Hi, I'd like you to start on a spring-jaw burette clamp for school and college labs. It holds one burette upright on a stand rod during a titration. Students set these up in a hurry, so one hand has to open the clamp while the other holds the glass. We'd make 50,000 a year. It's a cheap product, so cost matters at every step.

The stand rods are 10 to 14 mm, mostly 12 and 12.7 mm, and their tops are free. Burettes run from 8 to 20 mm outside; 25, 50 and 100 ml ones are roughly 12, 14 and 18 mm. The burette should hang within 1° of parallel to the rod and at least 70 mm to the side of it, so a flask fits underneath, with nothing in front of the scale. A dry tube mustn't slip under a 5 N pull. Opening should take no more than 15 N at each finger, and a clumsy 40 N squeeze mustn't break anything. Once tightened by hand on the rod, without tools, the clamp mustn't droop with 20 N hung where the burette sits. Keep it under 130 mm tall along the burette and aim for 70 g or less, because the stands are light.

It should last 20,000 openings at 5 to 40 °C. It'll get splashed and rinsed with water, and wiped with ethanol or dilute bleach. We're an ordinary labware firm with a toolroom and an assembly bench. Our suppliers do castings, turned and pressed metal, plastic and rubber mouldings, wire forms, plating, machining and catalogue hardware.

The designer's answer:

**Where the glass is held**

The 1° limit comes first. A single jaw with pads 30 mm long has to be true within 0.5 mm over its length, and soft pads won't hold that. Two fixed supports 100 mm apart may differ by 1.7 mm. With a 6 mm radius round each support the clamp is 112 mm tall, inside the 130 mm allowed. So the body is a Y: a stem reaches from the rod to a fork, and each fork tip carries a fixed post pointing at the user. The tube lies against both posts. Nothing crosses in front of it, and it goes in straight from the front.

I put the pivot at the origin, with x along the stem toward the rod, y parallel to the rod and z toward the user. The fixed posts stand at x = -13.5, y = ±50, and the rod at x = 60.5. Even an 8 mm tube then hangs about 83 mm from the rod.

Each fixed post needs a moving partner. Two separate jaws, each with its own pivot and spring, would let go one at a time, but they need two squeezes and a second set of parts. I choose two levers on one pivot with one torsion spring between them. The spring gives both the same torque, so the jaws press alike and one pinch opens both. The price is that both let go together, and the other hand must hold the glass.

The moving posts sit 53 mm from the pivot and swing 39° outward and toward the centre line. The gap between the gripping faces grows from about 3 mm to 26 mm. At the widest part of the soft covers it is still about 24 mm, so a 20 mm tube passes.

**One spring from 8 to 20 mm**

A moulded plastic spring would save a part, but PP held under preload for years relaxes. I use 2 mm stainless 301 wire, seven coils of 18.5 mm mean diameter. Its rate is 193,000 × π × 2⁴/64 over 416 mm of wire, or 6.4 N·mm per degree. Fitted with 35° of preload it gives 222 N·mm. Both levers wind it, so full opening adds 78° and brings it to 718 N·mm.

The smallest tube is the worst for slip. On 8 mm glass each jaw presses with 298 N·mm / 42.9 mm = 6.9 N. Four contacts at an assumed friction of 0.3 hold 8.3 N. Wire of 1.8 mm would leave about 5.5 N, too close to 5 N. On 20 mm glass the jaws press with 17 N. The fingers act 64.4 mm from the pivot, so full opening takes 718 / 64.4 = 11.1 N. The wire then sees 718 / 0.785 = 915 MPa, or about 995 MPa at the inside of the coil, where the curvature adds 9%. Wire of this size has a tensile strength of about 1,700 MPa, and 70% of that, 1,190 MPa, is the usual limit for a static load. Fatigue is a separate question, still to be tested.

The coil lives inside the hubs. The lower lever's hub is a drum 27 mm across, and the upper lever's hub is its lid. Between them they form a 15 mm arbor. The coil's bore is 16.5 mm as fitted and narrows to 15.9 mm at full swing, so it never binds. The levers turn on a 10.2 mm stud moulded into the body, held by a washer and a tapping screw.

At rest each lever's wing lies on the inside of the fork's rear wall, so I leave that wall whole and open only the front wall for the levers. At 39° the two levers' shoulders meet, and a lug on each reaches the front wall. A hard pinch therefore goes into the stops and not into the spring.

**Holding a steel rod with plastic**

A strong hand puts perhaps 0.8 N·m on the knob. Through an M6 thread that is 0.8 N·m / (0.15 × 6 mm), about 890 N on the rod. I first consider an open hook, which could go on from the side. With a section 18.8 mm wide and 10.4 mm deep it carries 890 N at 13.6 mm, which is 36 MPa in bending, above the yield of PP. It would have to be about 17 mm deep. The rods have free tops, so I close the loop instead. Two bands, each about 4 mm thick, pass round the rod and carry the load on both sides. The narrower side takes about 494 N on 44 mm², or 11 MPa. With bending I estimate 17 MPa, to be tested, against the 19 MPa I allow.

The rod seats in a 90° V in both bands. A 20 N load on the largest tube acts 89 mm from the rod, a moment of 1.8 N·m. At an ordinary 0.5 N·m on the knob the screw pushes with 556 N, and each V face returns 278 N sideways. With the band centres 14.6 mm apart the seat can resist about 4 N·m.

The bolt runs in a square nut pressed in from behind, under a 3.5 mm floor. The thrust pushes the nut onto that floor at 890 / 68 = 13 MPa. A thread cut in the PP would wear sooner.

**Materials and tools**

Bleach and weight settle the body and levers. An aluminium casting with 1.5 mm walls weighs 4.1 g per 1,000 mm², and PP at 2.5 mm weighs 2.3 g and needs no coating. At 50,000 a year injection moulds pay for themselves. The body is a shell open to the back, with crossed ribs in the stem and two ribs in each fork arm against twist. One side slide forms the rod's way through both bands. Most walls have draft, but the V has none, because it sets the burette's direction. The levers are 7 mm thick, cored 4 mm deep from behind, and need only two-plate moulds.

For the grip I could mould soft plastic onto the posts, but that complicates three tools and can't be renewed. One silicone sleeve, used four times, pulls off for washing. Its waist centres the glass. The knob is PP moulded over the head of a stock M6 × 25 bolt, so nothing has to be glued.

**Putting it together**

The nut goes into the body from behind. The spring drops into the lower lever's drum and the upper lever closes it, with the levers spread 35° wider than fitted and the spring slack. The assembler pinches the pair, lowers it over the stud and lets the wings come to rest, which sets the preload without a tool. Washer, screw and four sleeves follow, and the knob's bolt is run in last.

**Against the brief**

- Rods of 10 to 14 mm: met. The throat is 16.5 mm at its narrowest, and the bolt can reach about 2.5 mm past the face of a 10 mm rod.
- Tubes of 8 to 20 mm: met.
- Parallel within 1°: to be tested. The V is only 19 mm long, so 0.3 mm of error there uses up the limit.
- 70 mm from the rod: met, 83 mm at the least.
- Clear scale: met.
- 5 N pull: 8.3 N by calculation on the smallest tube; the friction is to be tested.
- 15 N at each finger: 11.1 N by calculation; friction at the pivot comes on top and is to be tested.
- 40 N squeeze: to be tested. I estimate 20 to 22 MPa in a lever with 50 N on one hook alone, so 16 to 18 MPa at 40 N, close to the 19 MPa I allow.
- No droop at 20 N, tightened by hand: to be tested. The seat resists about 4 N·m against 1.8 N·m, but PP creeps.
- 130 mm tall: met, 112 mm.
- 70 g: missed, at 79 g. The spring alone is about 11 g. The 9 g would have to come mainly out of the PP walls, which already give under the grip, so the buyer has to say whether the stands can take 79 g before the moulds for body and levers are released.
- 20,000 openings: to be tested. I estimate 100,000 full strokes, with almost no margin at that number.
- Water, ethanol and bleach at 5 to 40 °C: PP and silicone suit them; the hidden spring in bleach is to be tested.
- Cost: not costed. Parts, moulds and assembly have to be priced before the moulds are ordered.

The give in the plastic is still open. Under 12 N of grip I estimate that a lever twists 2.3° and a fixed post leans 1.6°. The 17 N on a 20 mm tube makes that about 3.3° and 2.3°, and PP creeps further. Both jaws give alike, so the tube should stay upright, but this has to be measured after a long hold at 40 °C. If it leans past 1°, the fork arms and levers need thicker walls, which add weight. The hooks start 89 mm apart, which is wide for a small hand. Whether students can open the clamp one-handed isn't shown; it has to be tried with small hands, and if they can't, the hooks must start closer together. The clamp must go over the rod's top, and the knob comes out if it is backed off fully.

design.py (build123d, millimetres) builds the pieces and their assembly, and ends with product, the parts list, where each made piece names the folder of its shop programs. Its other words: bodies: what moves as one, the first standing still; joins: how the copies of a body hold; joints: a tree, each at 0 in the pose drawn; stops: copies that meet at the end of a range; springs: their two ends; order: each copy with the way it comes from, and how far; show: about six seconds of the product at work; stands: false if it is held, hung or bolted down; mounted: what a wall, door or bench holds; comes_out: pulls right out; carries: the load of its use; yearly: how many are made in a year; spec: the ratings, loads, sizes and flows of such a product.

FILE: design.py
from math import acos, asin, cos, degrees, hypot, pi, radians, sin, tan

from build123d import *


# Body and levers: the pivot is the origin, x runs along the stem, z from the open back toward the user.
WALL, DRAFT, BORE_DRAFT = 2.5, 1, 0.5
ROOT_R, LEAD_IN = 0.6, 0.6  # in inside corners, and where pieces go together
PLAY, END_PLAY, GAP = 0.25, 0.2, 0.5  # round the stud, between the faces along it, and where pieces pass

# Body
POST_X, POST_Y, TIP_R = -13.5, 50, 6
STEM_W, STEM_END, CORNER_R, EDGE_R = 30, 80, 2.5, 1.5
FORK_ANGLE, FORK_R, NOTCH_R = 26.5, 29, 8
FRONT_ANGLE = degrees(asin(TIP_R / POST_Y))
RIDGE_Z, RIDGE_R, ROOF_ANGLE = 12.8, 3, 5
SEAT_D, SEAT_Z = 10.8, 9
POST_D, POST_H, POST_BORE = 7.6, 15, 3.2
WINDOW_R, WINDOW_X, WINDOW_CORNER_R = 35, -10, 1.5  # the levers' way through the front wall
RING_D, RIB_T, BRACE_X, BRACE_ANGLE = 19, 1.5, 34.5, 48
FORK_RIBS = [((-17, 32.5), (0, 37.5)), ((-17, 45), (-1, 36))]
STUD_D, PILOT_D = 10.2, 3.9

# Stirrup, for rod 12 (12 to 12.7): closed, so that the bolt cannot spread it; it slides over rods to 16 and locks on 10 to 14
ROD_X, ROD_D = 60.5, 12
MOUNT_X, MOUNT_KNEE_X, MOUNT_H, MOUNT_W, MOUNT_SLOPE = 53, 65, 31, 19, 35
BULKHEAD_X, MOUNT_BEND_Z, MOUNT_SLOT = 46.5, -16, 10.2
THROAT_W, VEE_DEPTH, VEE_SLOPE, THROAT_LEAD_IN = 16.8, 19.8, 45, 0.8
NUT_FLOOR, NUT_WALL, NUT_GRIP, BOLT_HOLE = 3.5, 2, 0.1, 6.4

# Levers; outlines are corners (x, y, radius) of the upper one
LEVER_T, LEVER_EDGE_R = 7, 0.6
POCKET_H, POCKET_R = 4, 1.2
LEVER_Z = -2  # their backs stand behind the body's rim
ARM_R, ARM_ANGLE, ARM_SEAT_D = 53, 120, 11.8
ARM_SEAT_H = SEAT_Z - LEVER_Z  # all four sleeves stand level
SHOULDER_R, SHOULDER_ANGLE = 35.5, 141
SWING = 180 - SHOULDER_ANGLE  # until the two shoulders meet
SLIT, SLIT_Y = 0.8, 23
NECK = [(-31, 47.5, 1), (-33, 42.8, 1.2), (-38, 42.8, 1), (-38, 37.8, 1), (-27.2, 34.8, 1.2)]
FINGER = [(-33.2, 36.2, 3), (-33.2, 43.4, 3), (-47.3, 43.6, 11), (-53, 52.2, 1.7), (-56.3, 50.5, 1.7), (-51, 40.6, 17)]
FINGER_H, FINGER_EDGE_R, FINGER_AT = 12.5, 1.3, (-46.5, 44.6)
FINGER_SLOT, FINGER_SLOT_W = [(-36.5, 40.2), (-42, 41), (-47, 42.8)], 1.6
MARK_AT, MARK_D = (-47, 42.7), 2.2
WING_ROOT_Y, WING_TIP_Y = 12, 35  # the wing rests on the inside of the fork's rear wall
POCKETS = [[(-26, 24), (-18, 17.5), (-19.5, 26)], [(-14.5, 15), (-11, 12.5), (-6, 16), (-16.5, 23.5)],
           [(-2.5, 16.5), (5, 15.5), (-3, 32), (-13, 24)]]
NECK_HOLES, NECK_HOLE_D = [(-23.5, 29), (-23.5, 33.5), (-23.5, 38), (-29.5, 39)], 2.6
HUB_D, HUB_T, COLLAR_D, COLLAR_H = 27, 3, 15, 10.5
DRUM_H, DRUM_BORE, ARBOR_Z = 15.5, 22.6, -2  # the lower lever's hub houses the spring
LEG_SLOT_W, LEG_SEAT_Y, RELIEF_ANGLE, RELIEF_R = 3, 9, 61, 3  # room for the spring's legs
SPOUT_W = LEG_SLOT_W + 2 * WALL
STUD_END = LEVER_Z - DRUM_H - END_PLAY
LUG_Y, LUG_L, LUG_W, LUG_H = 16, 6.5, 4, 2.8  # meets the inside of the front wall at full swing
LUG_X = POST_X * cos(radians(FRONT_ANGLE)) + WALL + LUG_W / 2 + (LEVER_Z + LEVER_T) * tan(radians(DRAFT))

# Sleeves, for burettes of 8 to 20
BURETTE_D = 14  # 50 ml
SLEEVE_D, SLEEVE_H, SLEEVE_BAND, SLEEVE_STEP, WAIST_D, VENT_D = 11.2, 18, 2.5, 0.3, 9.6, 1.3
SEAM_W, SEAM_H = 0.4, 0.1
SLEEVE_BORE, SLEEVE_CAP = 7, 2  # stretched over the post

# Knob
KNOB_D, KNOB_ROOT_D, KNOB_H, KNOB_RIM_H = 23.8, 21, 10.5, 0.4
KNOB_RIBS, KNOB_RIB_W, KNOB_RIB_START = 15, 2.4, -6
DISH_D, DISH_WALL, DISH_SAG = 17.2, 1.8, 0.9
KNOB_HUB_D, KNOB_HUB_H, KNOB_GROOVE_W, KNOB_GROOVE_H = 14.6, 2, 1.5, 4
KNOB_BORE = 8.5  # here the tool seals on the bolt's head
KNOB_GAP = 0.5  # above its stop
KNOB_Z = RIDGE_Z + KNOB_GAP

# Torsion spring
WIRE_D, COIL_D, COIL_PITCH, COILS, LEG_L = 2, 18.5, 2.05, 7, 14
PRELOAD, WIRE_MODULUS = 35, 193000  # fitting winds it tighter by the preload
COIL_H = COILS * COIL_PITCH
COIL_X = (COLLAR_D + WIRE_D - COIL_D) / 2  # its legs press the coil onto the arbor
LEG_X = COIL_X + COIL_D / 2
FRONT_LEG_Z = LEVER_T - HUB_T - END_PLAY - WIRE_D / 2  # from the levers' backs
REAR_LEG_Z = FRONT_LEG_Z - COIL_H

# Bought parts
BOLT_D, BOLT_L, PITCH, HEX_AF, HEAD_H = 6, 25, 1, 10, 4  # ISO 4017 M6
NUT_AF, NUT_H, NUT_CORNER_R = 10, 5.2, 0.5  # DIN 557 M6
NUT_Z = RIDGE_Z - NUT_FLOOR - NUT_H
SCREW_D, SCREW_L, SCREW_HEAD_D, SCREW_HEAD_H = 4.8, 16, 9.1, 4
WASHER_D, WASHER_HOLE, WASHER_T = 15, 5.3, 1  # ISO 7093 M5

UP = (Align.CENTER, Align.CENTER, Align.MIN)
DOWN = (Align.CENTER, Align.CENTER, Align.MAX)


def polar(r, angle, x=0, y=0):
    return x + r * cos(radians(angle)), y + r * sin(radians(angle))


def rise(run, angle):
    return run * tan(radians(angle))


def front(y, gap=0):
    """A point on the fork's front edge, or gap ahead of it."""
    return POST_X - rise(y, FRONT_ANGLE) - gap, y


def rear(y):
    """A point on the inside of the fork's rear wall."""
    tip_x, tip_y = polar(TIP_R - WALL, FORK_ANGLE, POST_X, POST_Y)
    return tip_x + rise(tip_y - y, FORK_ANGLE), y


def rounded(*corners):
    """A face from corners (x, y, radius)."""
    with BuildSketch() as sketch:
        Polygon(*[corner[:2] for corner in corners], align=None)
        for x, y, r in corners:
            if r:
                fillet(sketch.vertices().sort_by_distance((x, y, 0))[0], r)
    return sketch.sketch


def drafted(outline, height, angle=DRAFT):
    """An outline drawn up or down from z = 0 with draft."""
    with BuildPart() as prism:
        extrude(outline, height, dir=(0, 0, 1))
        draft(prism.faces().filter_by(lambda face: abs(face.normal_at().Z) < 0.1), Plane.XY, angle if height > 0 else -angle)
    return prism.part


def pin(d, height, angle=BORE_DRAFT, tip=0):
    """A round with draft, up or down from z = 0; tip: a chamfer at its free end."""
    with BuildPart() as part:
        Cone(d / 2, d / 2 - rise(abs(height), angle), abs(height), rotation=(180 * (height < 0), 0, 0), align=UP)
        if tip:
            chamfer(part.edges().filter_by(GeomType.CIRCLE).sort_by(SortBy.RADIUS)[0], tip)
    return part.part


def post(seat_d, seat_h):
    """A sleeve's post on its round seat."""
    with BuildPart() as part:
        add(pin(seat_d, seat_h, DRAFT))
        with Locations((0, 0, seat_h)):
            add(pin(POST_D, POST_H))
        fillet(part.edges().filter_by(GeomType.CIRCLE).sort_by(SortBy.RADIUS)[:2], ROOT_R)
    return part.part


def fork_outline():
    ahead, behind = polar(TIP_R, 180 + FRONT_ANGLE, POST_X, POST_Y), polar(TIP_R, FORK_ANGLE, POST_X, POST_Y)
    root = (behind[0] + rise(behind[1] - STEM_W / 2, FORK_ANGLE), STEM_W / 2)
    with BuildSketch() as outline:
        with BuildLine():
            FilletPolyline(behind, root, (STEM_END, STEM_W / 2), (STEM_END, 0), radius=(FORK_R, CORNER_R))
            ThreePointArc(behind, (POST_X, POST_Y + TIP_R), ahead)
            Polyline(ahead, front(0), (STEM_END, 0))
        make_face()
        mirror(about=Plane.XZ)
        fillet(outline.vertices().sort_by_distance(front(0))[0], NOTCH_R)
    return outline.sketch


def roofed(outline, ridge, edge_r):
    """An outline drawn up to a shallow roof with a rounded edge."""
    span = POST_Y + 2 * TIP_R
    eaves = ridge - rise(span, ROOF_ANGLE)
    with BuildPart() as block:
        add(drafted(outline, ridge + 1))
        with BuildSketch(Plane.YZ):
            add(rounded((-span, -1, 0), (span, -1, 0), (span, eaves, 0), (0, ridge, RIDGE_R), (-span, eaves, 0)))
        extrude(amount=STEM_END + 1, both=True, mode=Mode.INTERSECT)
        walls = block.faces().filter_by(lambda face: abs(face.normal_at().Z) < 0.1)
        fillet([edge for edge in walls.edges() if edge.bounding_box().min.Z > WALL], edge_r)
    return block.part


def body_front():
    """The body's outer form, before it is cored from behind."""
    with BuildPart() as body:
        add(roofed(fork_outline(), RIDGE_Z, EDGE_R))
        with Locations((POST_X, POST_Y, SEAT_Z - WALL), (POST_X, -POST_Y, SEAT_Z - WALL)):
            add(post(SEAT_D, WALL))
        with Locations((ROD_X, 0, RIDGE_Z)):  # the knob's stop and the bolt's way to the nut
            Cylinder(KNOB_HUB_D / 2, 1, align=DOWN)
            add(pin(BOLT_HOLE, -NUT_FLOOR, DRAFT), mode=Mode.SUBTRACT)
    return body.part


def throat_section(depth, wider=0):
    """The throat so far above its lower mouth. Only its V has no draft, since it sets the rod square."""
    taper = rise(max(depth, 0), BORE_DRAFT)
    half, apex = THROAT_W / 2 - taper + wider, -VEE_DEPTH - wider / cos(radians(VEE_SLOPE))
    side = apex + rise(half, VEE_SLOPE)
    section = rounded((-half, -taper, 2.5), (-half, side, 5), (0, apex, 4 + wider), (half, side, 5), (half, -taper, 2.5))
    return Plane.XZ * Pos(ROD_X, 0, MOUNT_W / 2 - depth) * section


def throat(outside):
    """The rod's way through the stirrup, with a lead-in at its lower mouth."""
    with BuildPart() as way:
        loft([throat_section(-outside, THROAT_LEAD_IN), throat_section(0, THROAT_LEAD_IN),
              throat_section(THROAT_LEAD_IN), throat_section(MOUNT_W + 1)], ruled=True)
    return way.part


def stirrup():
    """Two closed bands round the rod, which run on as ribs under the stem's face."""
    top, end = RIDGE_Z - WALL, STEM_END - GAP
    knee, lean = rise(STEM_END - MOUNT_KNEE_X, MOUNT_SLOPE) - MOUNT_H, rise(top, BORE_DRAFT)
    with BuildSketch() as slot, Locations((end - WALL, 0)):
        RectangleRounded(STEM_END, MOUNT_SLOT - 2 * lean, ROOT_R, align=(Align.MAX, Align.CENTER))
    with BuildPart() as bands:
        with BuildSketch(Plane.YZ), Locations((0, top)):
            Trapezoid(MOUNT_W + 2 * lean, top + MOUNT_H + 1, 90 - BORE_DRAFT, rotation=180, align=(Align.CENTER, Align.MIN))
        extrude(amount=STEM_END)
        with BuildSketch(Plane.XZ):
            add(rounded((BULKHEAD_X, top, 0), (BULKHEAD_X + rise(top - MOUNT_BEND_Z, DRAFT), MOUNT_BEND_Z, 8), (MOUNT_X, -MOUNT_H, 1.5),
                        (MOUNT_KNEE_X, -MOUNT_H, 6), (end - rise(top - knee, DRAFT), knee, 6), (end, top, 0)))
        extrude(amount=MOUNT_W, both=True, mode=Mode.INTERSECT)
        with Locations((0, 0, top)):
            add(drafted(slot.sketch, -top - MOUNT_H - 1, -BORE_DRAFT), mode=Mode.SUBTRACT)
        with Locations((STEM_END, 0, MOUNT_BEND_Z)):  # the web between the bands ends here
            Box(4 * WALL, MOUNT_SLOT - 2 * rise(MOUNT_BEND_Z, BORE_DRAFT), MOUNT_H, align=DOWN, mode=Mode.SUBTRACT)
        add(throat(1), mode=Mode.SUBTRACT)
    return bands.part


def rib(start, end):
    """It stands on the ceiling and ends just short of the rim."""
    with BuildSketch() as line:
        SlotArc(Edge.make_line(start, end), RIB_T - 2 * rise(RIDGE_Z - WALL, BORE_DRAFT))
    return Pos(0, 0, GAP) * drafted(line.sketch, RIDGE_Z, -BORE_DRAFT)


def nut_seat():
    """The nut goes in between the stirrup's bands and is pressed into this pocket."""
    with BuildSketch() as outline:
        Rectangle(NUT_AF + 2 * NUT_WALL, NUT_AF + 2 * NUT_WALL)
    with BuildPart() as seat:
        add(drafted(outline.sketch, RIDGE_Z, -BORE_DRAFT))
        with BuildSketch():
            RectangleRounded(NUT_AF - NUT_GRIP, NUT_AF - NUT_GRIP, NUT_CORNER_R)
        extrude(amount=NUT_H + LEAD_IN, mode=Mode.SUBTRACT)
        chamfer(seat.faces().sort_by(Axis.Z)[0].inner_wires()[0].edges(), LEAD_IN)
    return Pos(ROD_X, 0, NUT_Z - LEAD_IN) * seat.part


def hollow():
    """The room behind the body's face, between its ribs."""
    reach, thrust_z = (STEM_W - WALL) / 2, LEVER_Z + LEVER_T + END_PLAY
    run = reach / tan(radians(BRACE_ANGLE))
    with BuildSketch() as outline:
        add(fork_outline())
        offset(amount=-WALL)
    with BuildPart() as room:
        add(roofed(outline.sketch, RIDGE_Z - WALL, ROOT_R))
        for way in (1, -1):  # crossed ribs keep the stem and the fork's arms from twisting
            add(rib((BRACE_X - run, way * reach), (BRACE_X + run, -way * reach)), mode=Mode.SUBTRACT)
            for (x0, y0), (x1, y1) in FORK_RIBS:
                add(rib((x0, way * y0), (x1, way * y1)), mode=Mode.SUBTRACT)
        add(rib((BULKHEAD_X, -reach), (BULKHEAD_X, reach)), mode=Mode.SUBTRACT)
        add(nut_seat(), mode=Mode.SUBTRACT)
        with BuildSketch(Plane.XY.offset(thrust_z)):  # the upper lever's thrust ring, and its rib
            Circle(RING_D / 2)
            Rectangle(BRACE_X, RIB_T, align=(Align.MIN, Align.CENTER))
            Circle(RING_D / 2 - RIB_T, mode=Mode.SUBTRACT)
        extrude(amount=RIDGE_Z - thrust_z, taper=-BORE_DRAFT, mode=Mode.SUBTRACT)
    return room.part


def make_body():
    ceiling = RIDGE_Z - WALL
    with BuildPart() as window:  # it opens the front wall only
        add(pin(2 * WINDOW_R, LEVER_Z + LEVER_T + GAP, DRAFT))
        fillet(window.edges().sort_by(Axis.Z)[-1], WINDOW_CORNER_R)
        split(bisect_by=Plane.YZ.offset(WINDOW_X), keep=Keep.BOTTOM)
    with BuildPart() as body:
        add(body_front())
        add(hollow(), mode=Mode.SUBTRACT)
        add(window.part, mode=Mode.SUBTRACT)
        with Locations((0, 0, ceiling)):  # the pivot stud
            add(pin(STUD_D + 2 * rise(ceiling - LEVER_Z, BORE_DRAFT), STUD_END - ceiling, tip=LEAD_IN))
        fillet(body.edges(Select.NEW), ROOT_R)
        with Locations((0, 0, STUD_END)):
            add(pin(PILOT_D, ceiling - STUD_END - ROOT_R), mode=Mode.SUBTRACT)
            add(pin(PILOT_D + 2 * LEAD_IN, 2 * LEAD_IN, 45), mode=Mode.SUBTRACT)
        with Locations((POST_X, POST_Y), (POST_X, -POST_Y)):
            add(pin(POST_BORE, SEAT_Z + POST_H), mode=Mode.SUBTRACT)
        add(stirrup())
    return body.part


def arm_outline():
    """Wing, the edge along the slit, neck and shoulder."""
    x, y = polar(ARM_R, ARM_ANGLE)
    return rounded((0, 0, 1), (*rear(WING_ROOT_Y), 1), (*rear(WING_TIP_Y), 1.5), (*front(SLIT_Y, SLIT), 4),
                   (x + ARM_SEAT_D / 2 - 0.4, y, 1), *NECK, (*polar(SHOULDER_R, SHOULDER_ANGLE), 1.5))


def snail(d, spout_w):
    """A round about the spring's coil, with a spout about one leg."""
    with BuildSketch() as outline:
        Circle(d / 2)
        with Locations((LEG_X + (WIRE_D - LEG_SLOT_W) / 2, LEG_L / 2)):
            SlotCenterToCenter(LEG_L, spout_w, rotation=90)
        fillet(outline.vertices().filter_by(lambda corner: corner.Y > 1 and abs(hypot(corner.X, corner.Y) - d / 2) < 0.01), ROOT_R)
    return outline.sketch


def hub_room():
    """Room for the other lever's hub, so close that the hubs prop each other under a hard push."""
    with BuildSketch() as room:
        add(snail(HUB_D + 2 * PLAY, LEG_SLOT_W))
        Rectangle(HUB_D, LEG_SEAT_Y, align=(Align.MIN, Align.MIN))
    return room.sketch


def drum():
    """The spring's housing behind the lower lever, as a solid."""
    with BuildPart() as part:
        add(drafted(snail(HUB_D, SPOUT_W), -DRUM_H, BORE_DRAFT))
        fillet(part.edges().group_by(Axis.Z)[0], EDGE_R)
    return part.part


def pivot_bore():
    """It follows the stud's draft."""
    return Pos(0, 0, COLLAR_H) * pin(STUD_D + PLAY + 2 * rise(COLLAR_H, BORE_DRAFT), -COLLAR_H - DRUM_H)


def lever_front(upper):
    """A lever's outer form, before it is cored from behind. The upper one's hub is the lid of the lower one's drum."""
    with BuildPart() as finger:
        add(drafted(rounded(*FINGER), FINGER_H))
        fillet(finger.edges().group_by(Axis.Z)[-1], FINGER_EDGE_R)
    with BuildSketch() as lug, Locations((LUG_X, LUG_Y)):
        RectangleRounded(LUG_W, LUG_L, ROOT_R)
    with BuildPart() as lever:
        add(drafted(arm_outline(), LEVER_T))
        fillet(lever.edges().group_by(Axis.Z)[-1], LEVER_EDGE_R)
        add(finger.part)
        with Locations(polar(ARM_R, ARM_ANGLE)):
            add(post(ARM_SEAT_D, ARM_SEAT_H))
        with Locations(Location((0, 0, LEVER_T), FRONT_ANGLE - SWING)):
            add(drafted(lug.sketch, LUG_H))
        add(drafted(snail(HUB_D, SPOUT_W), LEVER_T))
        if upper:
            add(pin(COLLAR_D, COLLAR_H))
            with Locations((*MARK_AT, FINGER_H)):  # tool mark
                Hole(MARK_D / 2, 0.2)
        else:  # the drum, with room for its lid and for the sweep of the spring's front leg
            add(drum())
            with Locations((0, 0, LEVER_T - HUB_T - END_PLAY)):
                add(drafted(hub_room(), LEVER_T, -DRAFT), mode=Mode.SUBTRACT)
            with Locations(Location((0, 0, FRONT_LEG_Z - WIRE_D / 2 - GAP), -RELIEF_ANGLE)), Locations((RELIEF_R, 0)):
                Box(HUB_D, 2 * HUB_D, LEVER_T, align=(Align.MIN, Align.CENTER, Align.MIN), mode=Mode.SUBTRACT)
            with Locations((0, 0, WALL - DRUM_H)):
                add(drafted(snail(DRUM_BORE, LEG_SLOT_W), DRUM_H + LEVER_T, -BORE_DRAFT), mode=Mode.SUBTRACT)
                add(pin(COLLAR_D, DRUM_H - WALL + ARBOR_Z - GAP, tip=LEAD_IN))
        add(pivot_bore(), mode=Mode.SUBTRACT)
        with Locations((0, 0, COLLAR_H if upper else ARBOR_Z - GAP)):
            add(pin(STUD_D + PLAY + 2 * LEAD_IN, -2 * LEAD_IN, 45), mode=Mode.SUBTRACT)
    return lever.part


def lever(upper):
    """Cored from behind, between ribs that keep the arm from twisting."""
    with BuildSketch() as slot:
        SlotArc(Edge.make_three_point_arc(*FINGER_SLOT), FINGER_SLOT_W)
    with BuildPart() as pockets:
        for corners in POCKETS:
            add(drafted(rounded(*[(*corner, POCKET_R) for corner in corners]), POCKET_H))
        fillet(pockets.edges().group_by(Axis.Z)[-1], ROOT_R)
    with BuildPart() as part:
        add(lever_front(upper))
        add(pockets.part, mode=Mode.SUBTRACT)
        with Locations(*NECK_HOLES):
            add(pin(NECK_HOLE_D, POCKET_H, DRAFT), mode=Mode.SUBTRACT)
        add(drafted(slot.sketch, FINGER_H - WALL), mode=Mode.SUBTRACT)
        with Locations(polar(ARM_R, ARM_ANGLE)):
            add(pin(POST_D, ARM_SEAT_H - WALL, DRAFT), mode=Mode.SUBTRACT)
            add(pin(POST_BORE, ARM_SEAT_H + POST_H), mode=Mode.SUBTRACT)
        if upper:  # room for the drum and the spring's front leg, and the front of its arbor
            add(drafted(hub_room(), LEVER_T - HUB_T, BORE_DRAFT), mode=Mode.SUBTRACT)
            with Locations((0, 0, LEVER_T - HUB_T)):
                add(pin(COLLAR_D, ARBOR_Z - LEVER_T + HUB_T, tip=LEAD_IN))
            add(pivot_bore(), mode=Mode.SUBTRACT)
    return part.part


def make_upper_lever():
    return lever(upper=True)


def make_lower_lever():
    return mirror(lever(upper=False), Plane.XZ)


def make_sleeve():
    """A vented cap with a band at each end; its waist centres the glass."""
    r, top, bore_h = SLEEVE_D / 2, SLEEVE_H, SLEEVE_H - SLEEVE_CAP
    low, high = (r - SLEEVE_STEP, SLEEVE_BAND + SLEEVE_STEP), (r - SLEEVE_STEP, top - SLEEVE_BAND - SLEEVE_STEP)
    with BuildPart() as sleeve:
        with BuildSketch(Plane.XZ) as section:
            with BuildLine():
                Polyline(low, (r, SLEEVE_BAND), (r, 0), (SLEEVE_BORE / 2, 0), (SLEEVE_BORE / 2 - rise(bore_h, BORE_DRAFT), bore_h),
                         (VENT_D / 2, bore_h), (VENT_D / 2, top), (r, top), (r, top - SLEEVE_BAND), high)
                ThreePointArc(high, (WAIST_D / 2, top / 2), low)
            make_face()
            fillet(section.vertices().sort_by_distance((r, top, 0))[0], 0.8)
            chamfer(section.vertices().sort_by_distance((0, 0, 0))[0], ROOT_R)
        revolve(axis=Axis.Z)
        with BuildSketch(Plane.XY.offset(top)):  # the mould's seam across the cap
            Rectangle(SLEEVE_D - 2, SEAM_W)
            Circle(VENT_D / 2, mode=Mode.SUBTRACT)
        extrude(amount=SEAM_H)
    return sleeve.part


def knob_front():
    """The ribbed grip and its dish."""
    with BuildSketch() as rib:
        RectangleRounded(KNOB_D - KNOB_ROOT_D, KNOB_RIB_W, 0.5)
    floor = KNOB_H - DISH_WALL
    with BuildPart() as knob:
        with Locations((0, 0, KNOB_HUB_H)):
            add(pin(KNOB_ROOT_D, KNOB_H - KNOB_HUB_H, DRAFT))
            with PolarLocations(KNOB_ROOT_D / 2, KNOB_RIBS, KNOB_RIB_START):
                add(drafted(rib.sketch, KNOB_H - KNOB_HUB_H - KNOB_RIM_H))
        with BuildSketch(Plane.XZ):
            with BuildLine():
                dish = Polyline((0, floor - DISH_SAG), (0, KNOB_H), (DISH_D / 2, KNOB_H), (DISH_D / 2 - 0.3, floor))
                TangentArc(dish @ 0, dish @ 1, tangent=(1, 0))
            make_face()
        revolve(axis=Axis.Z, mode=Mode.SUBTRACT)
        fillet(knob.edges().group_by(Axis.Z)[-1], 0.35)
    return knob.part


def knob_groove():
    """It cores the knob between hub and grip."""
    with BuildPart() as groove:
        with BuildSketch(Plane.XZ), Locations(((KNOB_HUB_D + KNOB_GROOVE_W) / 2, KNOB_HUB_H)):
            Trapezoid(KNOB_GROOVE_W, KNOB_GROOVE_H, 90 - DRAFT, align=(Align.CENTER, Align.MIN))
        revolve(axis=Axis.Z)
    return groove.part


def make_knob():
    with BuildPart() as knob:
        add(knob_front())
        add(knob_groove(), mode=Mode.SUBTRACT)
        with Locations((0, 0, KNOB_HUB_H)):  # the hub closes round the bolt's head
            add(pin(KNOB_HUB_D, -KNOB_HUB_H, DRAFT))
            add(make_bolt(), mode=Mode.SUBTRACT)
        add(pin(KNOB_BORE, KNOB_HUB_H, DRAFT), mode=Mode.SUBTRACT)
    return knob.part


def make_spring():
    """Whole turns, with a straight leg at each end."""
    r = COIL_D / 2
    with BuildPart() as spring:
        with BuildLine() as wire:
            Line((r, -LEG_L, 0), (r, 0, 0))
            Helix(COIL_PITCH, COIL_H, r)
            Line((r, 0, COIL_H), (r, LEG_L, COIL_H))
        with BuildSketch(Plane((r, -LEG_L, 0), z_dir=(0, 1, 0))):
            Circle(WIRE_D / 2)
        sweep(path=wire.wire())
    return spring.part


def make_bolt():
    with BuildPart() as bolt:
        Cylinder(HEX_AF * 0.6, HEAD_H, align=UP)
        chamfer(bolt.edges().filter_by(GeomType.CIRCLE), 0.8)
        with BuildSketch():
            RegularPolygon(HEX_AF / 2, 6, major_radius=False)
        extrude(amount=HEAD_H, mode=Mode.INTERSECT)
        Cylinder(BOLT_D / 2, BOLT_L, align=DOWN)
        chamfer(bolt.edges().sort_by(Axis.Z)[0], 0.6)
    return bolt.part


def make_nut():
    with BuildPart() as nut:
        with BuildSketch():
            RectangleRounded(NUT_AF, NUT_AF, NUT_CORNER_R)
        extrude(amount=NUT_H)
        Hole(BOLT_D / 2)
    return nut.part


def make_pivot_screw():
    with BuildPart() as screw:
        Cylinder(SCREW_HEAD_D / 2, SCREW_HEAD_H, align=UP)
        fillet(screw.edges().sort_by(Axis.Z)[-1], 1.8)
        Cylinder(SCREW_D / 2, SCREW_L, align=DOWN)
        chamfer(screw.edges().sort_by(Axis.Z)[0], 1.9)
        with Locations((0, 0, SCREW_HEAD_H)), PolarLocations(0, 2, angular_range=180):
            Box(SCREW_D, 1, 2.4, align=DOWN, mode=Mode.SUBTRACT)
    return screw.part


def make_washer():
    with BuildPart() as washer:
        Cylinder(WASHER_D / 2, WASHER_T, align=UP)
        Hole(WASHER_HOLE / 2)
    return washer.part


# In use the stem is level, the posts point at the user and the rod stands upright behind the stem.
POSE = Location((0, 0, POST_Y + TIP_R), (90, 0, 0))
SLEEVE_SEATS = [(POST_X, POST_Y, SEAT_Z), (POST_X, -POST_Y, SEAT_Z), *[(*polar(ARM_R, way * ARM_ANGLE), SEAT_Z) for way in (1, -1)]]

if __name__ == "__main__":
    sleeve = make_sleeve()
    assembly = Compound(children=[
        POSE * make_body(),  # Body-1
        POSE * Pos(ROD_X, 0, NUT_Z) * make_nut(),  # Nut-1
        POSE * Pos(0, 0, LEVER_Z) * make_upper_lever(),  # Upper lever-1
        POSE * Pos(0, 0, LEVER_Z) * make_lower_lever(),  # Lower lever-1
        POSE * Pos(COIL_X, 0, LEVER_Z + REAR_LEG_Z) * make_spring(),  # Spring-1
        POSE * Pos(0, 0, STUD_END) * Rot(X=180) * make_washer(),  # Washer-1
        POSE * Pos(0, 0, STUD_END - WASHER_T) * Rot(X=180) * make_pivot_screw(),  # Pivot screw-1
        *[POSE * Pos(seat) * sleeve for seat in SLEEVE_SEATS],  # Sleeve
        POSE * Pos(ROD_X, 0, KNOB_Z) * make_knob(),  # Knob-1
        POSE * Pos(ROD_X, 0, KNOB_Z + KNOB_HUB_H) * make_bolt(),  # Bolt-1
    ])


def at(x, y, z):
    """A point of the body's frame, as the clamp stands."""
    return [round(v, 2) for v in (POSE * Pos(x, y, z)).position]


FRONT, BACK = [0, -1, 0], [0, 1, 0]
BOLT_TIP = BOLT_L - KNOB_Z - KNOB_HUB_H  # how far it stands into the throat
KNOB_IN, KNOB_OUT = 360 * KNOB_GAP / PITCH, -360 * round((BOLT_TIP + NUT_Z + NUT_H) / PITCH + 1)
KNOB_ON_ROD = round(360 * (VEE_DEPTH - ROD_D / 2 / cos(radians(VEE_SLOPE)) - ROD_D / 2 - BOLT_TIP) / PITCH)
KNOB_TIGHT, KNOB_OPEN = KNOB_ON_ROD + 120, KNOB_ON_ROD - 1080
KNOB_GRIP = at(ROD_X, KNOB_D / 2, KNOB_Z + KNOB_H / 2)
SPRING_RATE = radians(WIRE_MODULUS * pi * WIRE_D ** 4 / 64 / (COILS * pi * COIL_D + 2 * LEG_L / 3))  # N mm a degree
ON_GLASS = round(degrees(acos((POST_X - WAIST_D - BURETTE_D) / ARM_R)) - ARM_ANGLE, 1)
HOOKS = {"joint": "upper jaw", "with": "lower jaw", "grip": "Upper lever-1", "at": at(*FINGER_AT, LEVER_Z + FINGER_H / 2), "hold": "Body-1",
         "by": ["Spring-1"], "source": "worked, with both levers moving"}
KNOB = {"joint": "rod lock", "grip": "Knob-1", "at": KNOB_GRIP, "hold": "Body-1", "source": "worked"}
IN_NUT, ON_ROD = ["Bolt-1", "Nut-1"], "the stand rod in the stirrup"
WHITE, BLUE = "#e9edf3", "#3a8fd8"


def pinch(start, end):
    """Finger and thumb move both hooks at once, so the spring winds by twice the swing; on release it drives them."""
    way = 1 if end > start else -1
    curve = [[swing, round(way * SPRING_RATE * (PRELOAD + 2 * swing) / hypot(*FINGER_AT), 1)] for swing in (start, end)]
    return {**HOOKS, "from": start, "to": end, "curve": curve}


product = {
    "name": "Spring-jaw burette clamp",
    "yearly": 50000,
    "pieces": {
        "Body": {"folder": "body", "material": "PP", "finish": f"{WHITE} plastic"},
        "Upper lever": {"folder": "upper_lever", "material": "PP", "finish": f"{WHITE} plastic"},
        "Lower lever": {"folder": "lower_lever", "material": "PP", "finish": f"{WHITE} plastic"},
        "Sleeve": {"folder": "sleeve", "material": "silicone", "finish": f"{BLUE} rubber"},
        "Knob": {"folder": "knob", "material": "PP", "finish": f"{BLUE} plastic"},
        "Spring": {"folder": "spring", "material": "stainless spring steel 301", "finish": "stainless steel"},
        "Bolt": {"bought": f"ISO4017 M{BOLT_D}x{BOLT_L}", "finish": "stainless steel"},
        "Nut": {"bought": f"square nut DIN 557 M{BOLT_D}, stainless A4", "material": "stainless steel 316", "finish": "stainless steel", "grams": 3,
                "threads": [{"male": False, "d": BOLT_D, "pitch": PITCH, "from": [0, 0, 0], "to": [0, 0, NUT_H]}]},
        "Pivot screw": {"bought": f"TAPPING {SCREW_D}x{SCREW_L}", "material": "stainless steel 316", "finish": "stainless steel"},
        "Washer": {"bought": f"large or penny washer ISO7093 M5, {WASHER_D} x {WASHER_T}, stainless A4", "material": "stainless steel 316",
                   "finish": "stainless steel", "grams": 1.2},
    },
    "bodies": {
        "frame": ["Body-1"],
        "upper lever": ["Upper lever-1", "Sleeve-3"],
        "lower lever": ["Lower lever-1", "Sleeve-4"],
        "knob": ["Knob-1", "Bolt-1"],
    },
    "joins": [  # a sleeve is stretched over its post
        ["Nut-1", "Body-1", "press"], ["Knob-1", "Bolt-1", "overmould"],
        ["Sleeve-1", "Body-1", "press"], ["Sleeve-2", "Body-1", "press"],
        ["Sleeve-3", "Upper lever-1", "press"], ["Sleeve-4", "Lower lever-1", "press"],
    ],
    "joints": [
        {"name": "upper jaw", "type": "hinge", "on": "frame", "moves": "upper lever", "at": at(0, 0, 0), "axis": FRONT, "range": [0, SWING]},
        {"name": "lower jaw", "type": "hinge", "on": "frame", "moves": "lower lever", "at": at(0, 0, 0), "axis": BACK, "range": [0, SWING]},
        {"name": "rod lock", "type": "screw", "on": "frame", "moves": "knob", "at": at(ROD_X, 0, 0), "axis": BACK, "pitch": PITCH,
         "range": [KNOB_OUT, KNOB_IN], "comes_out": True},
    ],
    "stops": [  # shut, the wing meets the rear wall; open, the lug meets the front wall, and in a pinch the shoulders meet too
        *[{"joint": f"{side.lower()} jaw", "at": end, "between": [f"{side} lever-1", "Body-1"]} for side in ("Upper", "Lower") for end in (0, SWING)],
        {"joint": "rod lock", "at": KNOB_IN, "between": ["Knob-1", "Body-1"]},
    ],
    "springs": [{"copy": "Spring-1", "from": ["lower lever", at(LEG_X, -LEG_L, LEVER_Z + REAR_LEG_Z)],
                 "to": ["upper lever", at(LEG_X, LEG_L, LEVER_Z + FRONT_LEG_Z)]}],
    "order": [
        {"put": ["Body-1"]},
        {"put": ["Nut-1"], "from": BACK, "travel": 45},
        {"group": "jaws", "steps": [{"put": ["Lower lever-1"]}, {"put": ["Spring-1"], "from": FRONT, "travel": 25},
                                    {"put": ["Upper lever-1"], "from": FRONT, "travel": 30}]},
        {"put": ["@jaws"], "from": BACK, "travel": 45},  # the levers go together spread, and are pinched by the preload to go on
        {"put": ["Washer-1"], "from": BACK, "travel": 10},
        {"put": ["Pivot screw-1"], "from": BACK, "travel": 20},
        {"put": [f"Sleeve-{n}" for n in (1, 2, 3, 4)], "from": FRONT, "travel": 20},
        {"group": "thumb screw", "steps": [{"put": ["Bolt-1"]}, {"put": ["Knob-1"], "from": FRONT, "travel": 15}]},  # moulded on
        {"put": ["@thumb screw"], "from": FRONT, "travel": 30},  # it is screwed in
    ],
    "show": [
        {"move": {"rod lock": -2160}, "seconds": 1.5},
        {"move": {"upper jaw": SWING, "lower jaw": SWING}, "seconds": 1.5},
        {"move": {"upper jaw": 0, "lower jaw": 0}, "seconds": 1.5},
        {"move": {"rod lock": 0}, "seconds": 1.5},
    ],
    "stands": False,
    "mounted": ["Body-1"],  # it hangs on a stand rod, which the bolt presses into the V
    "carries": [{"on": ["Sleeve-1", "Sleeve-2", "Sleeve-3", "Sleeve-4"], "newtons": 5}],
    "spec": {
        "mates": [["Body-1", "rod 12"]],
        "wetted": [],
        "meets": ["water", "ethanol", "bleach"],
        "range_c": [5, 40],
        "grams": 79,
        "loads": [{"on": "Body-1", "newtons": 20, "way": [0, 0, -1], "at": at(POST_X, 0, SEAT_Z)}, {"joint": "rod lock", "newton_metres": 0.8}],
        "acts": [
            {"act": "back the knob out", **KNOB, "from": 0, "to": KNOB_OPEN, "by": [IN_NUT], "curve": [[0, 10], [KNOB_OPEN, 10]]},
            {"act": "slide the clamp down over the rod", "mate": "rod 12", "grip": "Body-1", "at": at(ROD_X / 2, 0, RIDGE_Z), "by": ["weight"],
             "curve": [[0, 0.8], [MOUNT_W, 0.8]], "source": "worked"},
            {"act": "lock the knob on the rod", **KNOB, "from": KNOB_OPEN, "to": KNOB_TIGHT, "by": [IN_NUT, ON_ROD],
             "curve": [[KNOB_OPEN, 10], [KNOB_ON_ROD, 10], [KNOB_TIGHT, 500]]},
            {"act": "pinch both hooks of the spring clamp", **pinch(0, SWING)},
            {"act": "set the burette between the open jaws", "mate": "burette 50 ml", "hold": "Body-1", "by": ["weight"],
             "curve": [[0, 1.5], [20, 1.5]], "source": "worked"},
            {"act": "let both jaws close on the glass", **pinch(SWING, ON_GLASS)},
            {"act": "pinch both hooks to free the glass", **pinch(ON_GLASS, SWING)},
            {"act": "take the burette out", "mate": "burette 50 ml", "hold": "Body-1", "by": ["weight"],
             "curve": [[0, 1.5], [20, 1.5]], "source": "worked"},
            {"act": "let both jaws shut", **pinch(SWING, 0)},
            {"act": "loosen the knob", **KNOB, "from": KNOB_TIGHT, "to": KNOB_OPEN, "by": [IN_NUT, ON_ROD],
             "curve": [[KNOB_TIGHT, 350], [KNOB_ON_ROD, 10], [KNOB_OPEN, 10]]},
        ],
    },
}
